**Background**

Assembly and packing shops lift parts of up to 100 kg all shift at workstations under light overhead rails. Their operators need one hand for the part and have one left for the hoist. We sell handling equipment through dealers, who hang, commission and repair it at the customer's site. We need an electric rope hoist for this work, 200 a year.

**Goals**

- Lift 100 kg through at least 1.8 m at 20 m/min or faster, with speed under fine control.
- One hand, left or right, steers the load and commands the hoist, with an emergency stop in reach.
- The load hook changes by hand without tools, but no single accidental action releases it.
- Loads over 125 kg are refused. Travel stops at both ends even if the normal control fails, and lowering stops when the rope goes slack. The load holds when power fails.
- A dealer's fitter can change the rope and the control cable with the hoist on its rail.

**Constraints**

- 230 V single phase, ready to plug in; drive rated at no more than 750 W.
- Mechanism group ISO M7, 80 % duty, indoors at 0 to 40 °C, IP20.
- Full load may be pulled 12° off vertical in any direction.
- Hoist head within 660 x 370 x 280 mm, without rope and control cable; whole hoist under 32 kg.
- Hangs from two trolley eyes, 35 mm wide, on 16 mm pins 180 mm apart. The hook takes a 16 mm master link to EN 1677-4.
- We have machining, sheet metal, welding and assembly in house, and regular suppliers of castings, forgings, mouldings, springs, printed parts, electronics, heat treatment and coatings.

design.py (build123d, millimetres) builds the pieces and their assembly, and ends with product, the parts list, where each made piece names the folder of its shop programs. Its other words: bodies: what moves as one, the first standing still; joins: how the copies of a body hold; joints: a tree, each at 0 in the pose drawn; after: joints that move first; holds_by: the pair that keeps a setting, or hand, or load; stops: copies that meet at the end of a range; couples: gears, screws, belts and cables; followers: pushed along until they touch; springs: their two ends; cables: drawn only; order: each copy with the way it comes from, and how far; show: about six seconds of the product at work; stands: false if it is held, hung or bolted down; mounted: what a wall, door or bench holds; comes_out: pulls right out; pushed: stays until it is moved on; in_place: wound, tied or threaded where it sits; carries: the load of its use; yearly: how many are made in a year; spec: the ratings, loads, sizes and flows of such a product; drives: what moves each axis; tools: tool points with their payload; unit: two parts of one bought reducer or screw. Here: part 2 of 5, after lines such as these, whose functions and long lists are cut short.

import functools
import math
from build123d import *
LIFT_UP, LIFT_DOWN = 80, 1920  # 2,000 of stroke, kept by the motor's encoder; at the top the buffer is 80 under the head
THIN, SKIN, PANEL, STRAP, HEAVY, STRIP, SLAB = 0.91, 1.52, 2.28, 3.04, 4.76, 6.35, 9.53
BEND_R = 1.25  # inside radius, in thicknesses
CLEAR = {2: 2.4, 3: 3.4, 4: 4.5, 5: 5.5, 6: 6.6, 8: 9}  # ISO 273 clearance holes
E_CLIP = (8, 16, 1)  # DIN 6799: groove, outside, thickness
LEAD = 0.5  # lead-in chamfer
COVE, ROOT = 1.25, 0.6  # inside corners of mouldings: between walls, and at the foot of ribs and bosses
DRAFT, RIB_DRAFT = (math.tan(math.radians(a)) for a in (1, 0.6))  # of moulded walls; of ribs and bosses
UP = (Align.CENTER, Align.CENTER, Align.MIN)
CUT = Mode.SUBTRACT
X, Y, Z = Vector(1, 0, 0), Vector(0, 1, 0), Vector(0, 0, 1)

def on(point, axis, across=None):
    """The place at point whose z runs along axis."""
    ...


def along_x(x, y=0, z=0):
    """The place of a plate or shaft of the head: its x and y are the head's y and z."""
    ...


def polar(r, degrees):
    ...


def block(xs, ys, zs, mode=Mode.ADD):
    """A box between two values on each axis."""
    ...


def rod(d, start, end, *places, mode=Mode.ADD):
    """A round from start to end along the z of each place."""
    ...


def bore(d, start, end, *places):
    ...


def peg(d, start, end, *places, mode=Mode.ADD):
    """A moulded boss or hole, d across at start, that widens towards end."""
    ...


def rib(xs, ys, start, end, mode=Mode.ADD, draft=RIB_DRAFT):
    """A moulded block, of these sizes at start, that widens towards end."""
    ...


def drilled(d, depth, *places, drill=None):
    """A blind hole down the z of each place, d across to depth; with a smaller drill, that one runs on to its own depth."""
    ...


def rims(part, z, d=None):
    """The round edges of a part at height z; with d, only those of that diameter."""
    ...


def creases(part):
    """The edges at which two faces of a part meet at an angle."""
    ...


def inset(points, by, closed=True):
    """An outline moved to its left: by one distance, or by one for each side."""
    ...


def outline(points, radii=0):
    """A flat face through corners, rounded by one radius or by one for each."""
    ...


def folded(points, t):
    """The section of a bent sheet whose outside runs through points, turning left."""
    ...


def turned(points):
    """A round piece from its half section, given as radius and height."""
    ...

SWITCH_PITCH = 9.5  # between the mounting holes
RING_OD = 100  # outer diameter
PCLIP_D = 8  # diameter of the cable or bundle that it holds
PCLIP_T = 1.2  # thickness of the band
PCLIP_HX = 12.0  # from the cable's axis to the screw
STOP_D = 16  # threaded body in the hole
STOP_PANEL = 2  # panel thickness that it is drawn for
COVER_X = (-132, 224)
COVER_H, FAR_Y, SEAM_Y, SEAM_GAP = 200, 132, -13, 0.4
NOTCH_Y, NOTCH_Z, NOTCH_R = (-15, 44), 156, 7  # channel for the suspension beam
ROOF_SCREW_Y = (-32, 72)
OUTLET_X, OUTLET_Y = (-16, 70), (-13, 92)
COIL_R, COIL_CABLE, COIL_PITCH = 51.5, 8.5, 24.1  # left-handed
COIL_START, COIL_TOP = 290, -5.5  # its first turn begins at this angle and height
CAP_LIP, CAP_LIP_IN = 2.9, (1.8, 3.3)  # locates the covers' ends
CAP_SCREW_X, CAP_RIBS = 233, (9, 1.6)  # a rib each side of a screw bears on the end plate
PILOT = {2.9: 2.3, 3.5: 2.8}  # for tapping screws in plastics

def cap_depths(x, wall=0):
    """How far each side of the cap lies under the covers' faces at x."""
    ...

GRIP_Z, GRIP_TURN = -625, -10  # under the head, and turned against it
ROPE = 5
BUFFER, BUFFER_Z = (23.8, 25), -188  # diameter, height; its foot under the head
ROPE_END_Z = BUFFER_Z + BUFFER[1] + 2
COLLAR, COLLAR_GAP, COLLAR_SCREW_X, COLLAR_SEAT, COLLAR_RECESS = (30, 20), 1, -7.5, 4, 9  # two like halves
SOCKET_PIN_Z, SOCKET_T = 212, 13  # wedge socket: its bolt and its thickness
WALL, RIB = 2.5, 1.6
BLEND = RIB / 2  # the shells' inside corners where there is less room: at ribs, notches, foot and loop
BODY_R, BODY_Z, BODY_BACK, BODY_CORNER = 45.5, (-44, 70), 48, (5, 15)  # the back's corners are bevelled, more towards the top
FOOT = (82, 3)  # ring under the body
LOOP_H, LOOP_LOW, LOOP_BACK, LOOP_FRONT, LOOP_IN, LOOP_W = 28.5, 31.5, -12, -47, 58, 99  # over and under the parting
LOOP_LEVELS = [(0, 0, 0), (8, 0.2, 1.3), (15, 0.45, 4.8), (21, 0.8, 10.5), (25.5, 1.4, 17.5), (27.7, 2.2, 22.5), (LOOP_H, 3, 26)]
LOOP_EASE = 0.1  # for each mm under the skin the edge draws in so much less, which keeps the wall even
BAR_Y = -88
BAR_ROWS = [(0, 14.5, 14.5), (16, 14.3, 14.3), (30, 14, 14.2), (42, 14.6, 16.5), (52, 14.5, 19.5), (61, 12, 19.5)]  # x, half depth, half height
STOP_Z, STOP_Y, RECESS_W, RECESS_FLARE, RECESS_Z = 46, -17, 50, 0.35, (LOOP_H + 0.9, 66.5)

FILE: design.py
SHELL_SCREWS = [(way * x, y) for way in (-1, 1) for x, y in ((88, -36), (45, BAR_Y), (31.5, 35))]
SHELL_SEAT, SHELL_RECESS, SHELL_THREAD, SHELL_CORING = 4.5, 7.4, 16, 4.6  # under the screws' heads; the tall bosses are cored from above
PLUG_AT, PLUG_TURN, PLUG_H, PLUG_TAIL = (-22, 15.5), 41, 36, 31  # angled plug of the coiled cable, on the roof under the cone
# The coil's last turn runs into the plug in one arc of 27, over three cable diameters
TAIL_Z, TAIL_END, TAIL_SIDE = BODY_Z[1] + PLUG_H, Vector(PLUG_AT) + Vector(polar(PLUG_TAIL, PLUG_TURN)), Vector(polar(1, PLUG_TURN - 90))
TAIL_R = (COIL_R**2 - TAIL_END.length**2) / 2 / (COIL_R + TAIL_END.dot(TAIL_SIDE))
TAIL_CENTRE = TAIL_END + TAIL_SIDE * TAIL_R
TAIL_START = TAIL_CENTRE.get_angle(X)
COIL_TURNS = 22 + (TAIL_START + GRIP_TURN - COIL_START) / 360
# A clip at the arc's crown passes the coil's pull through a steel bracket to the load strip, so that the plug takes none
TAIL_CLIP = on((TAIL_CENTRE.X, TAIL_CENTRE.Y + TAIL_R, TAIL_Z - PCLIP_D / 2 - PCLIP_T), Z, -Y)
BRACKET_X, BRACKET_TIP, BRACKET_TAPER, BRACKET_END, BRACKET_FOOT = (-12, 24), 13, (12, 34), 47, 74  # its shelf narrows between two y
BRACKET_SCREWS = [(-5, 82), (5, 82)]  # x, z
HATCH, HATCH_Z, HATCH_SCREWS, HATCH_PAD, HATCH_DEEP = (32, 36), 42, 21, (6.5, 2.5), 3.9  # window in the back
HATCH_SEAT = (2 * HATCH_SCREWS + HATCH_PAD[0] + 7, HATCH[1] + 8)
CONE = [(42, 0), (41.3, 24), (40, 37), (37, 53), (32, 73)]  # radius, height
CONE_GROOVES, CONE_PLAIN, CONE_PILOT, CONE_TOP = (6, 11, 16, 21), 48, (48.8, 5), 3.2  # its ribs leave a plain field over the stop button
CONE_BEAD = (0.5, 1.3, 2.4)  # the cap springs over it: how far it stands out, its foot and its crest
CONE_WINDOW, CONE_PEGS = ((8, 25, 18.5), (34, 55)), [polar(36.8, a) for a in (30, 190, 280)]  # the cable's way in, open to the foot; what centres its foot
CAP = [(28, 0), (27.5, 13), (25.5, 28), (23, 41), (20, 45)]
CAP_GROOVES = (8, 15, 22, 29, 36)

STRIP_W, TONGUE_W, STRIP_PIN_Z = 40, 24, -1  # load strip
STRIP_WINDOW, STRIP_HOLES, LOAD_PIN_D = 23, (10.1, 8.2, 3), 9.95
CONE_PIN_Z = BODY_Z[1] + CONE[-1][1] + CONE_PILOT[1] + STRIP_HOLES[2] / 2  # holds cone and shells down on the strip's shoulders
ROCKER_X, ROCKER_Y, ROCKER_W, ROCKER_SWING = 72, -72.5, 23, 15
ROCKER_FACE = (9, 20.5)  # from the axis, at its front and back: it leans towards the thumb
ROCKER_FLAT, ROCKER_WING, ROCKER_H, ROCKER_BACK, ROCKER_WALL = 10, (6, 22), 27, 5, 2
ROCKER_GATE = 4  # half height of the flat on its back, which keeps the gate's vestige 0.7 off the shells
ROCKER_PIN_TIP = 6  # from the axis: the cross pin is driven in flush with that flat
SHAFT_D, SHAFT_Y, SHAFT_PLAY = 5, -29.5, 0.3  # rocker shafts and common shaft
MITRE_TEETH, MITRE_FACE, MITRE_BACK, MITRE_PIN = 16, 4, 17, 13.5  # module 1; hub's end and cross pin from the cone's tip
ROCKER_SHAFT_Y = (ROCKER_Y - ROCKER_W / 2 - 0.5 - WALL, SHAFT_Y - 6)
LEVER_X, LEVER_W, LEVER_ARM, LEVER_TOP, SPRING_PEG = 47, 8, 8.5, 10.5, 3.6
LEVER_SEAT = -2  # underside of the lever's arms
# Each spring presses its plunger against the cage, so neither can push the lever past the middle
CAGE_X, CAGE_L, CAGE_Z, CAGE_BOSS = (42, 52.8), 25, (-13, -8), 6.5  # a rib of the shell keeps it from turning
PLUNGER_D, PLUNGER_NOSE, PLUNGER_COLLAR, PLUNGER_TRAVEL, PLUNGER_GAP, SPRING_PEG_H = 4, 1.8, (6, 1.5), 3, 0.05, 8
SPRING_FLOOR, SPRING_TOP = WALL - LOOP_LOW, CAGE_Z[0] - PLUNGER_COLLAR[1]
PLUNGER_Z = (SPRING_FLOOR + SPRING_PEG_H + PLUNGER_TRAVEL, LEVER_SEAT - PLUNGER_GAP)
# 9.1 N of preload: a rocker leaves the middle at 3.5 N on its wing, and is right over at 5.1 N; the controller ignores 5 degrees
CENTRING = dict(wire=0.7, outer=6, active_coils=9, free_length=19.5, fitted_length=SPRING_TOP - SPRING_FLOOR, ends="closed")
SENSOR_X, SENSOR_Y, SENSOR_Z, SENSOR_HOLES = (-34, 51.5), (-42.5, -16.5), 15.6, (-12, 35)
SENSOR_PLUG = (-25, -22)
BOARD_T = 1.6


def body_section(z, wall):
    less = DRAFT * abs(z) + wall
    r, back = BODY_R - less, BODY_BACK - less
    bevel = BODY_CORNER[0] + (BODY_CORNER[1] - BODY_CORNER[0]) * max(0, z / BODY_Z[1]) - 0.6 * wall
    with BuildSketch(Plane.XY.offset(z)) as section:
        Circle(r)
        split(bisect_by=Plane.XZ)
        add(outline([(r, 0), (r, back - bevel), (r - bevel, back), (bevel - r, back), (-r, back - bevel), (-r, 0)], [0, *[4 - wall] * 4, 0]))
    return section.sketch


def loop_section(z, edge, nose, wall):
    half = [(LOOP_W - 2, LOOP_BACK, 4), (LOOP_W, -44, 20), (92, -62, 16), (67 + nose / 8, -104 + nose, 14 - nose / 3), (46 + nose / 6, -104 + nose, 8 - nose / 6), (LOOP_IN, -63, 8)]
    half = [(x, y, r - wall) for x, y, r in half] + [(LOOP_IN, LOOP_FRONT, 13 + wall)]
    corners = half[::-1] + [(-x, y, r) for x, y, r in half]
    return Pos(0, 0, z) * outline(inset([c[:2] for c in corners], edge + wall), [c[2] for c in corners])


def bar(wall):
    rows = [(-x, deep, high) for x, deep, high in BAR_ROWS[:0:-1]] + BAR_ROWS
    return Solid.make_loft([along_x(x, BAR_Y) * Rot(0, 0, 90) * Wire(Edge.make_ellipse(high - wall + 0.01, deep - wall)) for x, deep, high in rows])


HATCH_PLACE = on((0, BODY_BACK, HATCH_Z), Y, -X)
HATCH_PADS = [HATCH_PLACE * Pos(way * HATCH_SCREWS, 0) for way in (-1, 1)]


def grip_half(way, wall):
    """The solid that lies so deep under the skin of the upper (1) or lower (-1) shell."""
    end, loop = (BODY_Z[1], LOOP_H) if way > 0 else (BODY_Z[0], LOOP_LOW)
    with BuildPart() as body:
        loft([body_section(z, wall) for z in (0, end - way * wall)])
        fillet(body.edges().group_by(Axis.Z)[-(way > 0)], max(2.5 - wall, COVE))
    with BuildPart() as half:
        add(body.part)
        loft([loop_section(way * z * (loop - wall) / LOOP_H, edge * (1 - LOOP_EASE * wall), nose * (1 - wall / LOOP_H), wall) for z, edge, nose in LOOP_LEVELS])
        if not wall:
            fillet(half.edges(Select.NEW), BLEND)
        add(bar(wall).split(Plane.XY, Keep.TOP if way > 0 else Keep.BOTTOM))
        if not wall:
            fillet(half.edges(Select.NEW), COVE)
        if way < 0:
            rod(FOOT[0] - 2 * wall, end + wall, end + wall - FOOT[1])
            fillet(rims(half, end + wall - FOOT[1]) if wall else rims(half, end, FOOT[0]), COVE if wall else BLEND)
        for side in (-1, 1):  # the rockers' notches
            size = (2 * (ROCKER_X + wall), ROCKER_W + 2 * (0.5 + wall))
            add(pocket(on((side * (2 * ROCKER_X - ROCKER_BACK), ROCKER_Y, 0), Z * way, X), size, ROOT + wall, 2 * loop), mode=CUT)
    return half.part


def shaft_seats(mode=CUT):
    for side in (-1, 1):
        rod(SHAFT_D + SHAFT_PLAY, ROCKER_SHAFT_Y[0] - 0.5, SHAFT_Y, on((side * ROCKER_X, 0, 0), Y), mode=mode)
    rod(SHAFT_D + SHAFT_PLAY, -ROCKER_X + 9, ROCKER_X - 9, along_x(0, SHAFT_Y), mode=mode)


def shell_room(way):
    """The hollow of a shell. Its ribs bear the shafts, and the gears' hubs run against them."""
    x, y, end = ROCKER_X - MITRE_BACK - 0.2, SHAFT_Y - MITRE_BACK - 0.2, LOOP_H if way > 0 else -LOOP_LOW
    with BuildPart() as room:
        add(grip_half(way, WALL))
        for side in (-1, 1):
            rib((side * (x - RIB), side * x), (y - RIB, 0), 0, end, CUT)
            rib((side * (x - RIB), side * LOOP_W), (y - RIB, y), 0, end, CUT)
        upright = [face for face in room.faces() if face.is_planar and abs(face.normal_at().Z) < 0.1 and face.center().Y < LOOP_BACK]
        sides = ShapeList(upright).edges()
        fillet([edge for edge in creases(room) if edge in sides and abs(edge.center().Z) > 0.1], BLEND)
    return room.part


def boss(room, d, start, end, *places):
    """Cut from a shell's room: bosses, d across at start, rounded where they stand on the wall."""
    peg(d, start, end, *places, mode=CUT)
    fillet([edge for edge in room.edges(Select.NEW) if abs(edge.center().Z - start) > 1], ROOT)


def pocket(place, size, r, deep, flare=DRAFT):
    """What a side core leaves: of this size at a place, and wider along its z."""
    with BuildSketch(place) as floor:
        RectangleRounded(*size, r)
    with BuildSketch(place * Pos(0, 0, deep)) as mouth:
        RectangleRounded(size[0] + 2 * flare * deep, size[1] + 2 * DRAFT * deep, r + DRAFT * deep)
    return Solid.make_loft([floor.sketch.wire(), mouth.sketch.wire()], True)


def stop_recess(deep, grow=0):
    return pocket(on((0, STOP_Y + grow, sum(RECESS_Z) / 2), -Y, X), (RECESS_W + grow, RECESS_Z[1] - RECESS_Z[0] + grow), 2, deep, RECESS_FLARE)


def hatch_window():
    return pocket(HATCH_PLACE * Pos(0, 0, -HATCH_DEEP), HATCH, 4, HATCH_DEEP + 1)


def cone_window():
    return pocket(on(CONE_WINDOW[0], Y, X), CONE_WINDOW[1], 8, 25)


def tongue_slot(low, high):
    block((-TONGUE_W / 2 - 0.3, TONGUE_W / 2 + 0.3), (-STRIP / 2 - 0.3, STRIP / 2 + 0.3), (low, high), CUT)


def make_upper_shell():
    top, roof, tall = BODY_Z[1], LOOP_H - WALL, SHELL_SCREWS[2::3]
    panel = STOP_Y + STOP_PANEL - RIB_DRAFT * (STOP_Z + 10 - roof)
    narrow, wide = (RECESS_W / 2 + WALL + RECESS_FLARE * (STOP_Y - y) for y in (panel, -BODY_R))
    sensor_screws = [(x, SHAFT_Y) for x in SENSOR_HOLES]
    with BuildPart() as room:
        add(shell_room(1))
        extrude(Pos(0, 0, roof) * outline([(-wide, -BODY_R), (wide, -BODY_R), (narrow, panel), (-narrow, panel)]), top - roof, dir=Z, taper=-math.degrees(RIB_DRAFT), mode=CUT)
        fillet([edge for edge in creases(room) if edge.center().Z > STOP_Z - 5], ROOT)
        boss(room, 7, 0, top, *[p for p in SHELL_SCREWS if p not in tall])
        peg(8, 0, top, *tall, mode=CUT)
        boss(room, 6, SENSOR_Z, LOOP_H, *sensor_screws)
    with BuildPart() as shell:
        add(grip_half(1, 0))
        add(room.part, mode=CUT)
        recess = stop_recess(BODY_R + STOP_Y + 1)
        add(recess.fillet(COVE, recess.faces().sort_by(Axis.Y)[-1].edges()), mode=CUT)
        bore(STOP_D + 0.2, STOP_Y, STOP_Y + STOP_PANEL + 1, on((0, 0, STOP_Z), Y))
        shaft_seats()
        rod(6.4, -1.5, 0, *SHELL_SCREWS)  # pilots for the lower shell
        for deep, points in ((roof, SHELL_SCREWS[::3]), (SHELL_THREAD - 1, SHELL_SCREWS[1::3]), (SHELL_THREAD, tall)):
            peg(PILOT[3.5] - 2 * RIB_DRAFT * (deep - 5), deep, -2, *points, mode=CUT)
        peg(SHELL_CORING, SHELL_THREAD + 1.5, top + 1, *tall, mode=CUT)
        peg(PILOT[2.9] - 0.1, roof, SENSOR_Z, *sensor_screws, mode=CUT)
        bore(SOCKET_HOLE, top - WALL, top, PLUG_AT)
        tongue_slot(top - WALL, top)
        rod(3.5, top, top + 2.5, *CONE_PEGS)
        with BuildSketch(HATCH_PLACE):
            RectangleRounded(*HATCH_SEAT, 6)
        extrude(amount=-1.5)
        add(hatch_window(), mode=CUT)
        peg(HATCH_PAD[0], HATCH_PAD[1], -1, *HATCH_PADS)
        bore(PILOT[2.9], HATCH_PAD[1], -HATCH_DEEP, *HATCH_PADS)
    return shell.part


def spring_seats():
    return [(LEVER_X, SHAFT_Y + way * LEVER_ARM) for way in (-1, 1)]


def make_lower_shell():
    foot = BODY_Z[0] - FOOT[1]
    with BuildPart() as room:
        add(shell_room(-1))
        boss(room, SHELL_RECESS + 4, 0, foot, *SHELL_SCREWS[1::3], *SHELL_SCREWS[2::3])
        peg(SHELL_RECESS + 4, 0, foot, *SHELL_SCREWS[::3], mode=CUT)  # these run into the side walls
        peg(SPRING_PEG, SPRING_FLOOR + SPRING_PEG_H, SPRING_FLOOR - 1, *spring_seats(), mode=CUT)
        boss(room, CAGE_BOSS, CAGE_Z[0], SPRING_FLOOR - 1, (LEVER_X, SHAFT_Y))
    with BuildPart() as shell:
        add(grip_half(-1, 0))
        add(room.part, mode=CUT)
        shaft_seats()
        bore(CUP_D + 0.6, foot, foot + WALL)
        peg(PILOT[2.9] - 0.3, SPRING_FLOOR, CAGE_Z[0], (LEVER_X, SHAFT_Y), mode=CUT)
        bore(6.9, -1.8, 0, *SHELL_SCREWS)
        bore(3.9, -SHELL_SEAT, 0, *SHELL_SCREWS)
        peg(SHELL_RECESS, -SHELL_SEAT, foot - 1, *SHELL_SCREWS, mode=CUT)
    return shell.part


def make_rear_cover():
    """A shallow lid that stands on the back wall and on its two pads."""
    (wide, high), deep, wall = HATCH_SEAT, HATCH_PAD[1], 2
    with BuildPart() as cover:
        with BuildSketch():
            RectangleRounded(wide, high, 6)
        extrude(amount=deep + wall, taper=3)
        fillet(cover.edges().group_by(Axis.Z)[-1], 1.5)
        with BuildSketch():
            RectangleRounded(wide - 2 * wall, high - 2 * wall, 6 - wall)
        extrude(amount=deep, taper=3, mode=CUT)
        bore(CLEAR[3], 0, deep + wall, (-HATCH_SCREWS, 0), (HATCH_SCREWS, 0))
    return cover.part


def coil_point(degrees):
    """The coil's centre line under the head, and the way it runs, at an angle that counts on from turn to turn."""
    drop = COIL_PITCH / 360
    return Vector(*polar(COIL_R, degrees), COIL_TOP - drop * (degrees - COIL_START)), Vector(*polar(math.radians(COIL_R), degrees + 90), -drop).normalized()


def make_cable_tail():
    """From the coil's last turn, through the clip and the cone's window, to the plug."""
    drop = coil_point(COIL_START + 360 * COIL_TURNS)[0].Z - GRIP_Z - TAIL_Z
    angles = [TAIL_START + (PLUG_TURN + 90 - TAIL_START) * k / 8 for k in range(9)]
    with BuildPart() as tail:
        with BuildLine() as path:
            Spline(*[TAIL_CENTRE + Vector(*polar(TAIL_R, a), TAIL_Z + drop * (max(0, 90 - a) / (90 - TAIL_START)) ** 2) for a in angles])
        with BuildSketch(Plane(path.line @ 0, z_dir=path.line % 0)):
            Circle(COIL_CABLE / 2)
        sweep(path=path.line)
    return tail.part


def bracket_screws(out=0):
    return [on((x, STRIP / 2 + out, z), Y) for x, z in BRACKET_SCREWS]


def make_clip_bracket():
    """An angle on the load strip's tongue; its shelf reaches out through the cone's window."""
    (left, right), (wide, narrow), back, top = BRACKET_X, BRACKET_TAPER, STRIP / 2, TAIL_CLIP.position.Z
    with BuildPart() as bracket:
        extrude(along_x(left) * folded([(BRACKET_END, top), (back, top), (back, BRACKET_FOOT)], STRAP), right - left, dir=X)
        extrude(outline([(left, 0), (right, 0), (right, BRACKET_END), (BRACKET_TIP, BRACKET_END), (BRACKET_TIP, narrow), (left, wide)], [0, 0, 3, 3, 6, 0]), top, dir=Z, mode=Mode.INTERSECT)
        bore(CLEAR[4], 0, STRAP, *bracket_screws())
        bore(4, 0, -STRAP, TAIL_CLIP * Pos(PCLIP_HX, 0))
    return bracket.part


def rib_grooves(profile, heights):
    """Their sections, each 0.9 deep in a smooth profile."""
    side = Edge.make_spline([Vector(p) for p in profile])
    with BuildSketch() as grooves:
        with Locations(*[side.intersect(Axis((0, z, 0), X))[0] + X * 0.3 for z in heights]):
            Circle(1.2)
    return grooves.sketch


def bell(profile, grooves=(), foot=()):
    """A round hood on a smooth profile, open below, with grooves all round it; foot: further points of its inside, downward."""
    top = profile[-1][1]
    inside = [(r - WALL - 0.5, z) for r, z in profile[-2::-1] if z < top - 2 * WALL]
    with BuildPart() as piece:
        with BuildSketch(Plane.XZ):
            with BuildLine():
                Spline(*profile)
                Polyline(profile[-1], (0, top), (0, top - WALL), (profile[-1][0] - WALL + 1, top - WALL), *inside[:-1], *foot, inside[-1], profile[0])
            make_face()
            if grooves:
                add(rib_grooves(profile, grooves), mode=CUT)
        revolve(axis=Axis.Z)
    return piece.part


def make_cone():
    top, (pilot, rise), (bead, foot, crest) = CONE[-1][1], CONE_PILOT, CONE_BEAD
    r = pilot / 2
    with BuildPart() as cone:
        add(bell(CONE))
        with BuildPart(mode=CUT):
            revolve((Plane.XZ * rib_grooves(CONE, CONE_GROOVES)).faces(), Axis.Z)
            block((-CONE_PLAIN / 2, CONE_PLAIN / 2), (-BODY_R, 0), (0, top), CUT)
        add(Pos(0, 0, top) * turned([(0, 0), (r, 0), (r, foot), (r + bead, crest), (r - bead, rise), (0, rise)]))  # for the cap
        peg(pilot - 2 * WALL, top + rise - CONE_TOP, top - WALL, mode=CUT)
        tongue_slot(top, top + rise)
        add(cone_window(), mode=CUT)
    return cone.part


def make_cone_cap():
    r, (bead, foot, crest) = CONE_PILOT[0] / 2 + 0.03, CONE_BEAD
    with BuildPart() as cap:
        add(bell(CAP, CAP_GROOVES, [(r + bead, crest), (r, foot)]))
        tongue_slot(CAP[-1][1] - WALL, CAP[-1][1])
    return cap.part


def make_load_strip():
    """Carries the load through the housing, from the wedge socket to the swivel."""
    foot, shoulder, tip = STRIP_PIN_Z - 12, BODY_Z[1] - WALL, SOCKET_PIN_Z + 12
    half = [(STRIP_W / 2, foot, 4), (STRIP_W / 2, shoulder, 1.5), (TONGUE_W / 2, shoulder, 0), (TONGUE_W / 2, tip, 9)]
    corners = half + [(-x, z, r) for x, z, r in half[::-1]]
    with BuildPart() as strip:
        with BuildSketch():
            add(outline([c[:2] for c in corners], [c[2] for c in corners]))
            with Locations((0, STOP_Z)):
                RectangleRounded(STRIP_WINDOW, STRIP_WINDOW, 3.5, mode=CUT)
        extrude(amount=STRIP)
        for d, z in zip(STRIP_HOLES, (STRIP_PIN_Z, SOCKET_PIN_Z, CONE_PIN_Z)):
            bore(d, 0, STRIP, (0, z))
        bore(4, 0, STRIP, *BRACKET_SCREWS)
    return strip.part


def rocker_body(wall):
    """Widest at its back end, where it is open. Its inner side meets the shell at the end of each swing."""
    lean, sections = math.radians(ROCKER_SWING) - DRAFT, []
    for y in (wall - ROCKER_W / 2, ROCKER_W / 2):
        face, less = ROCKER_FACE[0] + (ROCKER_FACE[1] - ROCKER_FACE[0]) * (y / ROCKER_W + 0.5), DRAFT * (ROCKER_W / 2 - y)
        back = lambda z: z * math.tan(lean) - (ROCKER_BACK - 0.02) / math.cos(lean)
        half = [(face, ROCKER_FLAT), (face + ROCKER_WING[0], ROCKER_WING[1]), (face + ROCKER_WING[0] / 2, ROCKER_H), (back(ROCKER_H), ROCKER_H), (back(ROCKER_GATE), ROCKER_GATE)]
        radii = [4 + wall, *[max(2.5 - wall, COVE)] * 3, 0]
        sections.append(Plane.XZ.offset(-y) * outline(inset(half + [(x, -z) for x, z in half[::-1]], wall + less), radii + radii[::-1]))
    return Solid.make_loft([section.wire() for section in sections], True)


def rocker_moulding():
    ends = (-ROCKER_W / 2, ROCKER_W / 2)
    with BuildPart() as room:
        add(rocker_body(ROCKER_WALL))
        peg(SHAFT_D + 3.6, ends[1], ends[0], on((0, 0, 0), Y), mode=CUT)
        fillet(creases(room).filter_by_position(Axis.Y, -ROCKER_W / 4, ROCKER_W / 4), COVE)
        fillet(room.faces().sort_by(Axis.Y)[0].edges(), ROCKER_WALL / 2)
    with BuildPart() as rocker:
        add(rocker_body(0))
        add(room.part, mode=CUT)
        peg(SHAFT_D - 0.8, *ends, on((0, 0, 0), Y), mode=CUT)
    return rocker.part


def make_rocker():
    """Turns about y."""
    with BuildPart() as rocker:
        add(rocker_moulding())
        bore(SHAFT_D, -ROCKER_W, ROCKER_W, on((0, 0, 0), Y))
        bore(2, -2 * ROCKER_BACK, ROCKER_PIN_TIP, along_x(0))
    return rocker.part


def pinned_shaft(length, pins):
    """A 5 mm shaft along z from 0, with cross holes: each at its height, and turned from x by its angle."""
    with BuildPart() as shaft:
        rod(SHAFT_D, 0, length)
        chamfer(shaft.edges().filter_by(GeomType.CIRCLE), LEAD)
        bore(2, -SHAFT_D, SHAFT_D, *[Rot(0, 0, turn) * along_x(0, 0, z) for z, turn in pins])
    return shaft.part


HALF_TOOTH = 180 / MITRE_TEETH  # all four gears are drilled under a tooth, so the common shaft's outer holes are turned to bring them into mesh
ROCKER_SHAFT = (ROCKER_SHAFT_Y[1] - ROCKER_SHAFT_Y[0], [(y - ROCKER_SHAFT_Y[0], 0) for y in (ROCKER_Y, SHAFT_Y - MITRE_PIN)])
COMMON_END = ROCKER_X - 6
COMMON_SHAFT = (2 * COMMON_END, [(COMMON_END + x, turn) for x, turn in ((MITRE_PIN - ROCKER_X, HALF_TOOTH), (LEVER_X, 0), (ROCKER_X - MITRE_PIN, HALF_TOOTH))])


def make_rocker_shaft():
    return pinned_shaft(*ROCKER_SHAFT)


def make_common_shaft():
    return pinned_shaft(*COMMON_SHAFT)


def make_mitre_gear():
    """Module 1, its pitch cone's tip at the origin, its hub along z."""
    pitch = MITRE_TEETH / 2
    cone = pitch * math.sqrt(2)
    involute = lambda r: math.tan(a := math.acos(min(1, cone * math.cos(math.radians(20)) / r))) - a
    flank = [(h, (cone + h) * ((math.pi / 4 - 0.07) / cone + involute(cone) - involute(cone + h))) for h in (-1.4, -0.6, 0, 0.5, 0.95)]
    heel = [Vector(pitch + h / math.sqrt(2), way * w, pitch - h / math.sqrt(2)) for way in (1, -1) for h, w in flank[::way]]
    toe = 1 - MITRE_FACE / cone
    root = (pitch - 0.88, pitch + 0.88)
    with BuildPart() as gear:
        add(turned([(SHAFT_D / 2, root[1] * toe), (root[0] * toe, root[1] * toe), root, (6, root[1] + root[0] - 6), (6, MITRE_BACK), (SHAFT_D / 2, MITRE_BACK)]))
        with PolarLocations(0, MITRE_TEETH):
            add(Solid.make_loft([Wire.make_polygon(heel), Wire.make_polygon([p * toe for p in heel])]))
        bore(2, -7, 7, along_x(0, 0, MITRE_PIN))
    return gear.part


def make_lever():
    """On the common shaft, which runs along x: two arms stand on the centring plungers, the third carries the magnet."""
    w = (-LEVER_W / 2, LEVER_W / 2)
    with BuildPart() as lever:
        rod(10, *w, along_x(0))
        block(w, (-LEVER_ARM - 3.5, LEVER_ARM + 3.5), (LEVER_SEAT, 2))
        block(w, (-4.5, 4.5), (0, LEVER_TOP))
        bore(6.4, LEVER_TOP - 3, LEVER_TOP)
        bore(SHAFT_D + SHAFT_PLAY, *w, along_x(0))
        bore(2, -6, LEVER_TOP)
    return lever.part


def make_centring_cage():
    with BuildPart() as cage:
        block(CAGE_X, (SHAFT_Y - CAGE_L / 2, SHAFT_Y + CAGE_L / 2), CAGE_Z)
        fillet(cage.edges().filter_by(Axis.Z), 2)
        bore(PLUNGER_D + 0.4, *CAGE_Z, *spring_seats())
        bore(3.2, *CAGE_Z, (LEVER_X, SHAFT_Y))
    return cage.part


def make_centring_plunger():
    """Its nose goes through the cage, its tail into the spring."""
    tail, nose = PLUNGER_Z
    with BuildPart() as plunger:
        rod(PLUNGER_D, tail, nose)
        rod(PLUNGER_COLLAR[0], SPRING_TOP, CAGE_Z[0])
        fillet(rims(plunger, nose), PLUNGER_NOSE)
        chamfer(rims(plunger, tail), LEAD)
    return plunger.part


def coil_spring(outer, wire, fitted_length, **_):
    with BuildPart() as spring:
        rod(outer, 0, fitted_length)
        bore(outer - 2 * wire, 0, fitted_length)
    return spring.part


def make_centring_spring():
    return coil_spring(**CENTRING)


def make_sensor_board():
    """Lies parts down: its y is the grip's -y, from the common shaft."""
    with BuildPart() as board:
        block(SENSOR_X, [SHAFT_Y - y for y in SENSOR_Y], (0, BOARD_T))
        bore(3.2, 0, BOARD_T, *[(x, 0) for x in SENSOR_HOLES])
    return board.part


def make_buffer():
    with BuildPart() as buffer:
        rod(BUFFER[0], 0, BUFFER[1])
        bore(ROPE - 0.2, 0, BUFFER[1])
    return buffer.part


COLLAR_SCREW = on((COLLAR_SCREW_X, -COLLAR_SEAT, COLLAR[1] / 2), -Y)
COLLAR_THREAD = on((-COLLAR_SCREW_X, -COLLAR_GAP / 2, COLLAR[1] / 2), Y)


def make_collar():
    """One half: it seats one screw, and takes the other's thread."""
    with BuildPart() as collar:
        rod(COLLAR[0], 0, COLLAR[1])
        chamfer(collar.edges().filter_by(GeomType.CIRCLE), 1)
        bore(ROPE, 0, COLLAR[1])
        split(bisect_by=Plane.XZ.offset(COLLAR_GAP / 2))
        bore(COLLAR_RECESS, 0, COLLAR[0], COLLAR_SCREW)
        bore(CLEAR[5], 0, -COLLAR_SEAT, COLLAR_SCREW)
        bore(5, 0, -COLLAR[0], COLLAR_THREAD)
    return collar.part


ROPE_LOOP, ROPE_BEND = [(0, 88), (3.4, 22), (-13.4, 22), (-10, 88)], 7.9  # round the wedge
ROPE_TAIL = 32  # the dead end stands over six diameters out of the socket


def make_wedge_socket():
    """Its bolt lies along z; the rope comes in along x = 0."""
    with BuildPart() as socket:
        with BuildSketch(Plane.XY.offset(-SOCKET_T / 2)):
            add(outline([(-12, -11), (9, -11), (8.5, 30), (4.8, 88), (-14.8, 88), (-19, 30), (-19, 16)], [8, 8, 20, 2, 2, 20, 20]))
        extrude(amount=SOCKET_T)
        chamfer(socket.edges().group_by(Axis.Z)[0] + socket.edges().group_by(Axis.Z)[-1], 1)
        block((-25, 25), (-15, 14), (-STRIP / 2 - 0.1, STRIP / 2 + 0.1), CUT)
        extrude(outline(inset(ROPE_LOOP, [ROPE / 2, 8, ROPE / 2, 0])), ROPE / 2 + 0.3, both=True, mode=CUT)
        bore(8.2, -SOCKET_T, SOCKET_T)
    return socket.part


def make_socket_wedge():
    with BuildPart() as wedge:
        extrude(outline(inset(ROPE_LOOP, [-ROPE / 2] * 3 + [-4]), [1, ROPE_BEND - ROPE / 2, ROPE_BEND - ROPE / 2, 1]), ROPE / 2 + 0.3, both=True)
    return wedge.part


def make_rope_end():
    """The rope from the buffer down: round the wedge, and back up through the clip."""
    with BuildPart() as rope:
        with BuildLine() as path:
            FilletPolyline((0, ROPE_END_Z - GRIP_Z - SOCKET_PIN_Z), *ROPE_LOOP, (ROPE_LOOP[-1][0], ROPE_LOOP[-1][1] + ROPE_TAIL), radius=ROPE_BEND)
        with BuildSketch(Plane(path.line @ 0, z_dir=Y)):
            Circle(ROPE / 2 - 0.01)
        sweep(path=path.line)
    return rope.part


def make_rope_clip():
    """Holds the rope's dead end, over the socket."""
    with BuildPart() as clip:
        with Locations((-5, 95, 0)):
            Box(19, 14, 12)
        fillet(clip.edges(), 2.5)
        with BuildSketch(Plane((-5, 95, 6))):
            RegularPolygon(4, 6)
        extrude(amount=3)
        bore(ROPE + 0.2, 80, 110, on((0, 0, 0), Y), on((-10, 0, 0), Y))
    return clip.part


# ---------------------------------------------------------------- swivel, coupling and hook
CUP_D, CUP_BORE, CUP_Z, CUP_FLOOR, CUP_SLOT_Z = 42, 30, (-48, 11), 6, -14
SOCKET_D, SOCKET_BORE, SOCKET_DEEP, SHANK_D = 32, 16, 32, 15
SHANK_SEAT_D = SHANK_D + 0.01  # k5
CUP_HOLE, CUP_SLOT, LOCK_BORE = SHANK_D + 0.1, STRIP + 0.3, SOCKET_D + 0.2
FOOT_Z, FLANGE, FLANGE_FLAT = -103, (72, 3), 27  # underside of the coupling
SLEEVE_D, SLEEVE_H, SLEEVE_TAPER, SLEEVE_FLAT, SLEEVE_LIFT = 80, 44, 18, 28, 8
LOCK_D, LOCK_RIM, LOCK_RECESS, LOCK_SEAT, LOCK_SPRING_BORE = 44, (48, 3), (36.6, 9.3), 23, 39  # its bore laps the balls' middle by 3.5
SLEEVE_BORE, SLEEVE_RECESS, SLEEVE_RADII = LOCK_D - 0.09, LOCK_RIM[0] + 0.6, (40, 4)  # pressed onto the lock ring, and shut in between its rim and the flange
BALL_D, BALL_Z, BALL_HOLE, BALL_HOLE_DEEP, BALLS = 10, 18, 10.2, 8.2, 4  # over the coupling's underside
BALL_R, BALL_OUT = (SOCKET_D - BALL_D) / 2, (LOCK_RECESS[0] - SOCKET_D) / 2 - 0.02
# 8 N, and 12 N when lifted: less than the grip weighs, so the sleeve can be held up while the hook goes in
LOCKING = dict(wire=1.6, outer=37.5, active_coils=3, free_length=45, fitted_length=CUP_Z[0] - FOOT_Z - FLANGE[1] - LOCK_SEAT, ends="closed")
# The safety catch: a button in the sleeve's back hooks under the head of a stud on the flange, and must be pressed before the sleeve will lift
CATCH_X, CATCH_Z, CATCH_PLAY = -30, 27, 0.2  # its height over the flange
STUD_D, STUD_NECK, STUD_TOP, STUD_SINK, STUD_SEAT = 8, 5, 37, 10, 8.04  # its countersunk foot is pressed into the flange from below; the sleeve's bore holds it square
BUTTON_D, BUTTON_Y, BUTTON_HOLE, BUTTON_FLOOR, BUTTON_SPRING_HOLE = 12, (-8, 18), 8.6, (-11, -18), 6.5  # floors of its bore and of its spring's
BUTTON_WELL = (19, 13)  # diameter and floor: it lies sunk, so that only a finger reaches it
BUTTON_OFFSET, BUTTON_TRAVEL = (BUTTON_HOLE - STUD_NECK) / 2, BUTTON_HOLE - (STUD_NECK + STUD_D) / 2  # its ledge laps the head by 1.5
STUD_NECK_Z = (CATCH_Z - BUTTON_D / 2 - 0.5, CATCH_Z + CATCH_PLAY)
CATCH_SPRING = dict(wire=0.6, outer=6, active_coils=5, free_length=13, fitted_length=BUTTON_Y[0] - BUTTON_FLOOR[1], ends="closed")  # 5 N
SHANK_SEAT = CUP_Z[0] + CUP_FLOOR + 9 - FOOT_Z  # top of the thrust bearing
SOCKET_SHOULDER, SHANK_STEP, THREAD_RELIEF = CUP_Z[0] - FOOT_Z - 0.5, SHANK_SEAT + 1, (1.25, 2.65)
# The castle nut sets the swivel's end play and is pinned through the cup's wall; its washer is centred on the shank
SWIVEL_WASHER, SWIVEL_RECESS, CASTLE = (26, 12.2, 4), (15.1, 1.3), (18, 10, 16, 15, 3.5)  # DIN 935 M12: across flats, hexagon's height, crown, height, slot
NUT_Z = SHANK_SEAT + SWIVEL_WASHER[2]
SHANK_TOP, NUT_PIN_Z, NUT_PIN_WAY = NUT_Z + CASTLE[3], NUT_Z + CASTLE[1] + 1.7, 6
PIN_TOP, SPIGOT, HOOK_PIN_Z = 29, (10, 13), -7
HOOK_PIN_GRIP, HOOK_PIN_SEAT = 21, 9.5  # a solid rivet, set on two spot faces
NECK, NECK_R = (BALL_R + 0.85, BALL_Z - 0.5), 6  # centre and radius of the groove that cradles the balls

# The hook, from its collar to its tip: inner y, z; outer y, z; thickness
HOOK_ROWS = [(-13, 2, 13, 2, 26), (-13, -5, 13, -5, 26), (-8.5, -13, 14, -12, 22), (-0.5, -23, 19, -19, 18), (8, -32.5, 27, -29, 17), (13, -44, 34, -44, 17), (13, -55, 33, -62, 17), (7.5, -62, 19, -79, 17), (0, -63, -2, -81, 16), (-7, -58.5, -16.5, -69, 14), (-11, -51, -21.5, -55, 11.5), (-13.5, -44, -22.5, -45, 9), (-15, -40, -22, -40, 7), (-17, -38, -20, -38, 3)]
HOOK_DRAFT = 7
LATCH_AT, LUG_W, LUG_R = (-12, -14.5), 4, 3.6
LATCH_W, LATCH_L, LATCH_OUT, LATCH_LEAN, LATCH_OPEN = 16, 28, 4.8, 6.1, 49.1  # open, it leaves 17 clear: a 16 master link of EN 1677-4 goes in
LATCH_GRIP, LATCH_HOLE = 18.2, 3.2  # of its rivet
# A spring each side of the lug: together they hold the latch shut with 3.5 N at 20 from its rivet
LATCH_WIRE, LATCH_COIL_R, LATCH_COILS, LATCH_PITCH, LATCH_WRAP, LATCH_LEGS = 0.8, 2.8, 5, 0.85, 140, (9, 12)
LATCH_SPRING_X, LATCH_SPRING_TURN, LATCH_PRELOAD = 2.5, 37, 50


def make_swivel_cup():
    with BuildPart() as cup:
        rod(CUP_D, *CUP_Z)
        bore(CUP_BORE, CUP_Z[0] + CUP_FLOOR, CUP_Z[1])
        bore(CUP_HOLE, *CUP_Z)
        chamfer(rims(cup, CUP_Z[1]) + rims(cup, CUP_Z[0], CUP_D), LEAD)
        block((-CUP_D, CUP_D), (-CUP_SLOT / 2, CUP_SLOT / 2), (CUP_SLOT_Z, CUP_Z[1]), CUT)
        bore(10, -CUP_D, CUP_D, on((0, 0, STRIP_PIN_Z), Y))
        bore(NUT_PIN_WAY, -CUP_D, CUP_D, on((0, 0, FOOT_Z + NUT_PIN_Z), Y))
    return cup.part


def make_swivel_washer():
    outer, inner, t = SWIVEL_WASHER
    with BuildPart() as washer:
        rod(outer, 0, t)
        bore(inner, 0, t)
        bore(SWIVEL_RECESS[0], 0, SWIVEL_RECESS[1])
    return washer.part


def make_castle_nut():
    flats, hexagon, crown, high, slot = CASTLE
    with BuildPart() as nut:
        add(hexagon_blank(flats, hexagon))
        rod(crown, hexagon, high)
        bore(12, 0, high)
        with Locations((0, 0, hexagon)):
            with PolarLocations(0, 3, 0, 180):
                Box(slot, flats, high, align=UP, mode=CUT)
    return nut.part


LOAD_PIN_SPAN = CUP_D + 0.4


def make_load_pin():
    return clipped_rod(LOAD_PIN_D, LOAD_PIN_SPAN, E_CLIP[0])


def flats(half, height, rise):
    """Two flats across y that begin half from the axis and run out over rise."""
    for way in (-1, 1):
        extrude(Plane.YZ * outline([(way * half, 0), (way * SLEEVE_D, 0), (way * SLEEVE_D, height), (way * (half + rise), height)]), SLEEVE_D, both=True, mode=CUT)


def ball_places():
    return [on((*polar(BALL_R, a), BALL_Z), (*polar(1, a), 0)) for a in range(0, 360, 360 // BALLS)]


def make_coupling_socket():
    with BuildPart() as socket:
        rod(FLANGE[0], 0, FLANGE[1])
        rod(SOCKET_D, 0, SOCKET_SHOULDER)
        rod(SHANK_SEAT_D, 0, SHANK_STEP)
        rod(12 - 2 * THREAD_RELIEF[0], 0, SHANK_TOP)
        rod(12, SHANK_STEP + THREAD_RELIEF[1], SHANK_TOP)
        drilled(SOCKET_BORE, SOCKET_DEEP, Rot(180, 0, 0))
        chamfer(rims(socket, 0, SOCKET_BORE) + rims(socket, SOCKET_SHOULDER, SOCKET_D) + rims(socket, SHANK_TOP), 1)
        chamfer(rims(socket, SHANK_STEP, SHANK_SEAT_D), LEAD / 2)
        flats(FLANGE_FLAT, FLANGE[1], 0)
        drilled(BALL_HOLE, BALL_HOLE_DEEP, *[place * Pos(0, 0, BALL_D / 2) for place in ball_places()])  # the drill's cone keeps each ball
        bore(3, -SHANK_D, SHANK_D, on((0, 0, NUT_PIN_Z), Y))
        with Locations(on((CATCH_X, 0, 0), -Z)):
            CounterSinkHole(STUD_D / 2, STUD_SINK / 2, FLANGE[1], 90)
    return socket.part


def make_lock_ring():
    r, recess, seat = LOCK_BORE / 2, LOCK_RECESS[0] / 2, LOCK_SPRING_BORE / 2
    return turned([(recess, 0), (LOCK_D / 2 - LEAD, 0), (LOCK_D / 2, LEAD), (LOCK_D / 2, SLEEVE_H - LOCK_RIM[1]), (LOCK_RIM[0] / 2, SLEEVE_H - LOCK_RIM[1]), (LOCK_RIM[0] / 2, SLEEVE_H), (seat, SLEEVE_H), (seat, LOCK_SEAT), (r, LOCK_SEAT), (r, LOCK_RECESS[1] + recess - r), (recess, LOCK_RECESS[1])])


def sleeve_corners():
    return [(FLANGE[0] / 2 + 0.3, 0), (SLEEVE_D / 2, SLEEVE_TAPER), (SLEEVE_D / 2, SLEEVE_H)]


def make_sleeve():
    with BuildPart() as sleeve:
        with BuildSketch(Plane.XZ):
            add(outline([(SLEEVE_BORE / 2, 0), *sleeve_corners(), (SLEEVE_BORE / 2, SLEEVE_H)], [0, 0, *SLEEVE_RADII, 0]))
        revolve(axis=Axis.Z)
        bore(SLEEVE_RECESS, SLEEVE_H - LOCK_RIM[1], SLEEVE_H)
        flats(FLANGE_FLAT + 0.3, SLEEVE_FLAT, SLEEVE_D / 2 - FLANGE_FLAT)
        drilled(STUD_D + 2 * CATCH_PLAY, STUD_TOP + 1, on((CATCH_X, 0, 0), -Z))
        for d, floor in (BUTTON_WELL, *zip((BUTTON_D + CATCH_PLAY, BUTTON_SPRING_HOLE), BUTTON_FLOOR)):
            bore(d, floor, SLEEVE_D, BUTTON_PLACE)
    return sleeve.part


BUTTON_PLACE = on((CATCH_X, 0, CATCH_Z), Y, Z)  # in the sleeve


def catch_stud_outline():
    """From its tip down to its foot, without the neck; z = 0 is the flange's upper face."""
    r, seat, foot = STUD_D / 2 - 0.02, STUD_SEAT / 2, -FLANGE[1]
    return [(0, STUD_TOP), (r - 1, STUD_TOP), (r, STUD_TOP - 1), (r, 1), (seat, 0), (seat, foot + STUD_SINK / 2 - seat), (STUD_SINK / 2, foot), (0, foot)]


def make_catch_stud():
    with BuildPart() as stud:
        add(turned(catch_stud_outline()))
        bore(2 * STUD_D, *STUD_NECK_Z)
        rod(STUD_NECK, *STUD_NECK_Z)
    return stud.part


def make_catch_button():
    """Pressed along -z; the stud passes along x, and its head stands over the ledge."""
    with BuildPart() as button:
        rod(BUTTON_D, *BUTTON_Y)
        chamfer(rims(button, BUTTON_Y[0]), LEAD)
        chamfer(rims(button, BUTTON_Y[1]), 2 * LEAD)
        bore(BUTTON_HOLE, -BUTTON_D, BUTTON_D, along_x(0, 0, BUTTON_OFFSET))
        bore(BUTTON_HOLE, 0, BUTTON_D, along_x(0))
    return button.part


def make_catch_spring():
    return coil_spring(**CATCH_SPRING)


def make_locking_spring():
    return coil_spring(**LOCKING)


def coupling_pin_outline():
    """From its tip down to the spigot."""
    r, spigot = SOCKET_BORE / 2 - 0.1, SPIGOT[0] / 2 - 0.05
    return [(0, PIN_TOP), (r - 2, PIN_TOP), (r, PIN_TOP - 3), (r, -1), (spigot, -1), (spigot, LEAD - 1 - SPIGOT[1]), (spigot - LEAD, -1 - SPIGOT[1]), (0, -1 - SPIGOT[1])]


def make_coupling_pin():
    with BuildPart() as pin:
        add(turned(coupling_pin_outline()))
        with Locations((0, 0, NECK[1])):
            Torus(NECK[0], NECK_R, mode=CUT)
        bore(5, -SOCKET_BORE, SOCKET_BORE, along_x(0, 0, HOOK_PIN_Z - 1))
    return pin.part


def hook_section(y0, z0, y1, z1, thick):
    """An oval across the hook that leans in from the parting, x = 0."""
    a, b = Vector(0, y0, z0), Vector(0, y1, z1)
    middle, half, lean = (a + b) / 2, (b - a) / 2, math.tan(math.radians(HOOK_DRAFT + 3))
    edges = []
    for way in (1, -1):
        points = [middle + half * (math.cos(t) * (1 - lean * math.sin(t) * thick / 2 / half.length)) + X * (way * thick / 2 * math.sin(t)) for t in [k * math.pi / 6 for k in range(7)]]
        edges.append(Edge.make_spline(points, [X * way - half.normalized() * lean, -X * way - half.normalized() * lean]))
    return Wire(edges)


@functools.cache
def hook_forging():
    y, z = LATCH_AT
    with BuildPart() as forging:
        add(Solid.make_loft([hook_section(*row) for row in HOOK_ROWS]))
        for way in (-1, 1):
            split(bisect_by=Plane(Z * HOOK_ROWS[0][1], z_dir=Z.rotate(Axis.Y, way * HOOK_DRAFT)), keep=Keep.BOTTOM)
        with BuildSketch(Plane.YZ):
            SlotCenterPoint((y + 5, z + 3), (y, z), 2 * LUG_R)
        extrude(amount=LUG_W / 2, both=True, taper=HOOK_DRAFT)
    return forging.part


def make_hook():
    with BuildPart() as hook:
        add(hook_forging())
        split(bisect_by=Plane.XY, keep=Keep.BOTTOM)
        drilled(SPIGOT[0], SPIGOT[1] + 1)
        bore(5, -20, 20, along_x(0, 0, HOOK_PIN_Z))
        for way in (-1, 1):
            bore(HOOK_PIN_SEAT, way * HOOK_PIN_GRIP / 2, way * HOOK_PIN_GRIP, along_x(0, 0, HOOK_PIN_Z))
        bore(3, -LUG_W, LUG_W, along_x(0, *LATCH_AT))
    return hook.part


def make_latch():
    """A channel that hangs down -z from its pin, which lies along x; its back is at -y."""
    w = LATCH_W / 2 + THIN
    root = BEND_R * THIN + THIN - LATCH_OUT
    with BuildPart() as latch:
        extrude(Pos(0, 0, 3.2) * folded([(-w, 3.2), (-w, -LATCH_OUT), (w, -LATCH_OUT), (w, 3.2)], THIN), LATCH_L + 3.2, dir=-Z)
        extrude(Plane.YZ * outline([(-2 * LATCH_OUT, -LATCH_L), (root + 1, -LATCH_L), (3.2, -2), (3.2, 3.2), (-2 * LATCH_OUT, 3.2)], [0, 0, 3, 3, 0]), 2 * w, both=True, mode=Mode.INTERSECT)
        bore(LATCH_HOLE, -2 * w, 2 * w, along_x(0))
    return latch.part


# ---------------------------------------------------------------- frame and drive
DRUM_Y, DRUM_Z = 57, 84  # the loaded rope turns only 4 degrees on the guide pulley, which is too little to count as a bend
DRUM_PITCH_D, GROOVE_PITCH, GROOVE_R = 120, 5.5, 2.7  # 24 rope diameters; left-handed
DRUM_D, DRUM_ROOT, DRUM_BORE = 118.8, 114.6, 94
DRUM_X, GROOVES_END, DRUM_SEAT = (-12, 70), 40, RING_OD - 0.02  # N7
RATIO = 40
MM_A_DEGREE = math.pi * DRUM_PITCH_D / 360
DRUM_RANGE = (-LIFT_UP / MM_A_DEGREE, LIFT_DOWN / MM_A_DEGREE)
GUIDE_RANGE = tuple(a * GROOVE_PITCH / 360 for a in DRUM_RANGE)
ANCHOR_X, ANCHOR_R, ANCHOR_FLAT, ANCHOR_POCKET = 55, 50, 55, (-13, 7)
FERRULE, ANCHOR_SLOT = (9, 16), 5.6
KEEPER_X, KEEPER_W, KEEPER_SCREWS = (-4.5, 14.5), 24, [(9, -6), (9, 6)]  # from the anchor: it lies beyond the dead turns
HUB_FLANGE, HUB_PILOT, HUB_D, HUB_END, HUB_CIRCLE, HUB_FILLET = (120, 8), 3, 54, 122, 104, 0.8
HUB_PILOT_D, HUB_RECESS, HUB_BELL = DRUM_BORE - 0.1, (87, 81), (46, 104.5)  # bores that clear the drive flange, and their floors
HUB_WEB = (93, 92)  # the disc that holds the bushes: its diameter and its back
HUB_SCREWS, HUB_DOWEL = [polar(HUB_CIRCLE / 2, 45 + 90 * k) for k in range(4)], (0, -HUB_CIRCLE / 2)
OUTPUT_D, OUTPUT_SHOULDER, KEY, KEY_X, KEYWAY = 25, 66.5, (8, 7, 32), 84, 15.8  # DIN 6885
# The drum runs on its own two bearings. The reducer turns it through six pins in soft bushes, 3.2 MPa at full load, which take up misalignment.
# Each pin is a shoulder screw, drawn tight on the floor of its seat in the flange. The hub floats 2.4 either way, twice the rolled plates' scatter
DRIVE_FLANGE_D, DRIVE_FLANGE_X, DRIVE_BOSS, DRIVE_RECESS, DRIVE_SEAT = 84, (63, 78), 44, 33, 3.5
DRIVE_PIN, DRIVE_PINS, BUSH_D, BUSH_RIM = (8, 20), [polar(35, 30 + 60 * k) for k in range(6)], 14, (16, 0.6)
SET_SCREW_X, STUB_X, STUB_COLLAR = 92, 105, 31
BALL_BEARING, BEARING_SHOULDER = (25, 52, 15), 46  # 6205

GEAR_X, GEAR_T = -29.88, 15.88  # left faces and thicknesses of the frame plates
BEARING_X, BEARING_T = 124, 19.05
END_X, END_RIM, END_THREAD = CAP_SCREW_X - 1.5 - SLAB / 2, 18, 9.5
END_IN = cap_depths(END_X + SLAB, CAP_LIP_IN[1] + 0.2)  # of each side
PLATE_Y, PLATE_Z = (-72, 126), (SKIN + STRIP, COVER_H - SKIN)
FLOOR_Y, FLOOR_SCREW_Y, FLOOR_SINK = (-30, OUTLET_Y[1]), (-15, 60), 11.4
BEARING_OUT = BEARING_X + BEARING_T
STUB_END = BEARING_OUT + 4.5
# The drum's shaft turns a geared limit switch, 7.5:1, whose cams are set by worms and repeat within 4 of rope. 15 beyond each end of the stroke
# one cam stops that direction; 35 beyond, another opens the stop circuit, and the brake holds 20 further on, 25 before the buffer meets the head
LIMIT_GAP, DOG_D, DOG_END, DOG_BORE, DOG_SLOT = 15, 18, BEARING_OUT + 13, (8.5, 9.5), (3.2, 7)  # its sleeves; the shaft's slotted end, which takes its cross pin
CAP_D, CAP_CIRCLE = 76, 64  # of the bearing
DRUM_SPACERS = [(-56, 20), (112, 20), (112, 150), (-56, 150)]
BOX_SPACERS = [(28, 17), (88, 17), (112, 182), (-56, 182)]
SPACER_D, SPACER_SPIGOT = 15.875, (10, 6)
DRUM_SPACER_L, BOX_SPACER_L = BEARING_X - GEAR_X - GEAR_T, GEAR_X - COVER_X[0]
DRUM_SPIGOTS, BOX_SPIGOTS = (SPACER_SPIGOT[1], SPACER_SPIGOT[1]), (1.5, SPACER_SPIGOT[1])  # lengths at each end
WIRE_WINDOW = ((-56, 124), (17, 24))  # middle and size
LIGHT_WINDOW = ((88, 160), (20, 44))

BEAM_X, BEAM_Y, BEAM_TOP = (COVER_X[0] + 2, END_X + SLAB), (NOTCH_Y[0] + 0.5, NOTCH_Y[1] - 0.5), 197
BEAM_Z, BEAM_MID, BEAM_SCREW_GAP = NOTCH_Z - HEAVY, sum(NOTCH_Y) / 2, 19
BEAM_SCREWS = [(x, BEAM_MID + way * BEAM_SCREW_GAP / 2) for x in (GEAR_X + GEAR_T / 2, BEARING_X + BEARING_T / 2, END_X + SLAB / 2) for way in (-1, 1)]
TROLLEY_X, TROLLEY_Z, TROLLEY_D, LUG = (-90, 90), 212, 16, (19, 32, 42)  # each side of the rope; a lug's radius, half its foot, its depth

REDUCER_D, REDUCER_FLANGE, REDUCER_CIRCLE, REDUCER_END, OUTPUT_END = 80, (118, 16), 100, 62, 102
MOTOR_X, MOTOR_SIDE, MOTOR_SPIGOT, MOTOR_CIRCLE, MOTOR_SHAFT = GEAR_X - REDUCER_FLANGE[1], 80, 70, 90, (19, 35)
MOTOR_FLANGE, STATOR_L, BRAKE_L, ENCODER_L = 9, 82, 36, 22
REDUCER_SCREWS = [polar(REDUCER_CIRCLE / 2, 90 * k) for k in range(4)]
MOTOR_SCREWS = [polar(MOTOR_CIRCLE / 2, 45 + 90 * k) for k in range(4)]

GUIDE_X, GUIDE_Y, GUIDE_Z, GUIDE_KNEE = (-11, 37), (-50, -7), (46, 110), (37, 62)  # its leg leans round the drum between two heights
GUIDE_WINDOW, GUIDE_WINDOW_Z = (12.3, 6), (11.5, 67)  # for the pulley: width and corner
# A leaning rope runs on the fairlead, a hardened trumpet in the guide's shoe, which travels with it. 15 degrees with 100 kg pull 260 N aside:
# across the drum the shoe passes that to its slot in the floor plate, at 1 MPa; along it the follower takes it, with the guide's friction, at 5 MPa
FAIRLEAD_D, FAIRLEAD_Z, FAIRLEAD_FLANGE, FAIRLEAD_TIGHT = 12, (0.3, GUIDE_WINDOW_Z[0]), (15, 1.6), 0.1  # shut in between the shoe and the outlet plate
THROAT_D, THROAT_Z, THROAT_R, THROAT_EDGE = 6.5, 7, 25, 0.8
SHOE_W, SHOE_Z, SHOE_PLAY = 18, FAIRLEAD_Z[0] + FAIRLEAD_FLANGE[1], 0.3
PULLEY_D, PULLEY_ROOT, PULLEY_W, PULLEY_GROOVE = 45, 40, 12, 3
AXLE_Y, AXLE_Z = -(PULLEY_ROOT + ROPE) / 2, 38
ROD_D, ROD_HOLE, GUIDE_BUSH, ROD_BUSH = 9.525, 9.6, 9.63, 9.7  # ground 3/8 inch shafting
RODS = [(AXLE_Y, 99), (-40, 77)]  # the guide's two; the upper is the swing frame's pivot too
GUARD_RODS, GUARD_ROD_IN = [polar((DRUM_PITCH_D + ROPE + ROD_D) / 2 + 1, a) for a in (30, 150, 260)], 8  # 1 off the rope: slack turns can't leave their grooves
# The follower is a blade that lies in 50 of the greased groove, one turn ahead of the rope, with 0.2 of play each way; it is measured from the drum's axis
FOLLOWER_R, FOLLOWER_NOSE, FOLLOWER_HORN, FOLLOWER_TIP = 57.8, 2, (14, 25), 57  # its back leaves the guide's front, and it ends, so far from its middle
TANG_END, TANG_Z, TANG_RADII, TANG_PLAY = -87, (-12, 6), (5, 3.5), 0.05
FOLLOWER_SCREWS, FOLLOWER_THREAD = [(-70, -3), (-81, -3)], 17
FOLLOWER_LEAN = math.degrees(math.atan(GROOVE_PITCH / (2 * math.pi * FOLLOWER_R)))  # the groove's lead angle
# The pulley's axle hangs in two arms that are pinned to one rod, so both ends swing alike wherever the rope presses
ARM_W, ARM_BOSS, ARM_GAP, ARM_SEAT, ARM_PIN, SWING = 16, 20, 0.8, 9.53, 3, 4
ARM_L, ARM_TAIL = RODS[0][1] - AXLE_Z, 82  # from the pivot to the axle, and to the spring
SLACK, AXLE_SLOT = ARM_L * math.sin(math.radians(SWING)), 10.4
POST_D, POST_GROOVE, POST_SPIGOT, POST_HOOK, POST_OUT = 6, 4.5, (4.03, 4.5), 15.5, 18.5  # its groove and its end, from the frame plate's face
# Where the switch trips, 0.8 before the stop, the rope is bent between drum, pulley and fairlead. Slack, it resists with 17 N by its own stiffness
# of 0.014 N m2; with the empty hook's 28 N on it, with 28 N. The spring presses the pulley on with 22 N there, and its plate sets that from 12 to 32 N
SLACK_SPRING = dict(wire=1, outer=8, active_coils=40, free_length=56, fitted_length=83, ends="hooks")  # 0.74 N/mm, wound without initial tension; lengths over the hooks
HOOK_REACH = POST_GROOVE / 2 + SLACK_SPRING["wire"]  # a hook bears on the far side of its post's groove
SPRING_Z, POST_Y = RODS[0][1] - ARM_TAIL, (AXLE_Y, AXLE_Y + SLACK_SPRING["fitted_length"] - 2 * HOOK_REACH)  # the arm's post, the frame's post
SWITCH_TOUCH, SWITCH_PRESSED = SWITCH_PITCH / 2, 8.1  # where the lever is struck, and its height there with the swing frame at its stop; it trips at 8.9
SLACK_SWITCH = (AXLE_Y + ARM_BOSS / 2 + SLACK + SWITCH_PRESSED, AXLE_Z - SWITCH_TOUCH)
SETTING, SETTING_SCREWS, SETTING_RANGE = ((-5, 46), 16), [(20, 0), (28.5, 0)], 10  # one plate sets the slack switch, another the spring's pull
RAIL_Z, RAIL_SCREW_Z = (72, 194), (80, 168)
OVERRIDE_AT, RAIL_TAB_EDGE, RAIL_TAB_TOP = (180, 46), 22, 94  # the key switch sits on a tab, below and beside the resistor and out of its heat
RESISTOR, RESISTOR_Z, RESISTOR_HOLES, RESISTOR_GAP = (165, 60, 30), 126, 147, 10
RESISTOR_X = (GEAR_X + BEARING_OUT) / 2


def switch_holes(place):
    return [place * Pos(way * SWITCH_PITCH / 2, 0) for way in (-1, 1)]


def round_drum(points):
    return [(DRUM_Y + y, DRUM_Z + z) for y, z in points]


def plate_outline():
    (near, far), (low, top) = PLATE_Y, PLATE_Z
    left, right = NOTCH_Y[0] - 1, NOTCH_Y[1] + 1
    relief = 7  # the cutter leaves round corners beside the beam's seat
    return outline([(near, low), (far, low), (far, top), (right, top), (right, BEAM_Z), (left, BEAM_Z), (left, top), (near, top)], [8, 8, 8, 3, relief - 0.5, relief - 0.5, 3, 8])


def plate_edge_holes(t):
    """Threads in the edges of a frame plate: size, depth, places."""
    return [
        (8, 18, [on((y, BEAM_Z, t / 2), Y) for _, y in BEAM_SCREWS[:2]]),
        (5, 11, [on((y, PLATE_Z[1], t / 2), Y) for y in ROOF_SCREW_Y]),
        (5, 11, [on((PLATE_Y[0], z, t / 2), -X) for z in RAIL_SCREW_Z]),
        (5, 11, [on((y, PLATE_Z[0], t / 2), -Y) for y in FLOOR_SCREW_Y]),
    ]
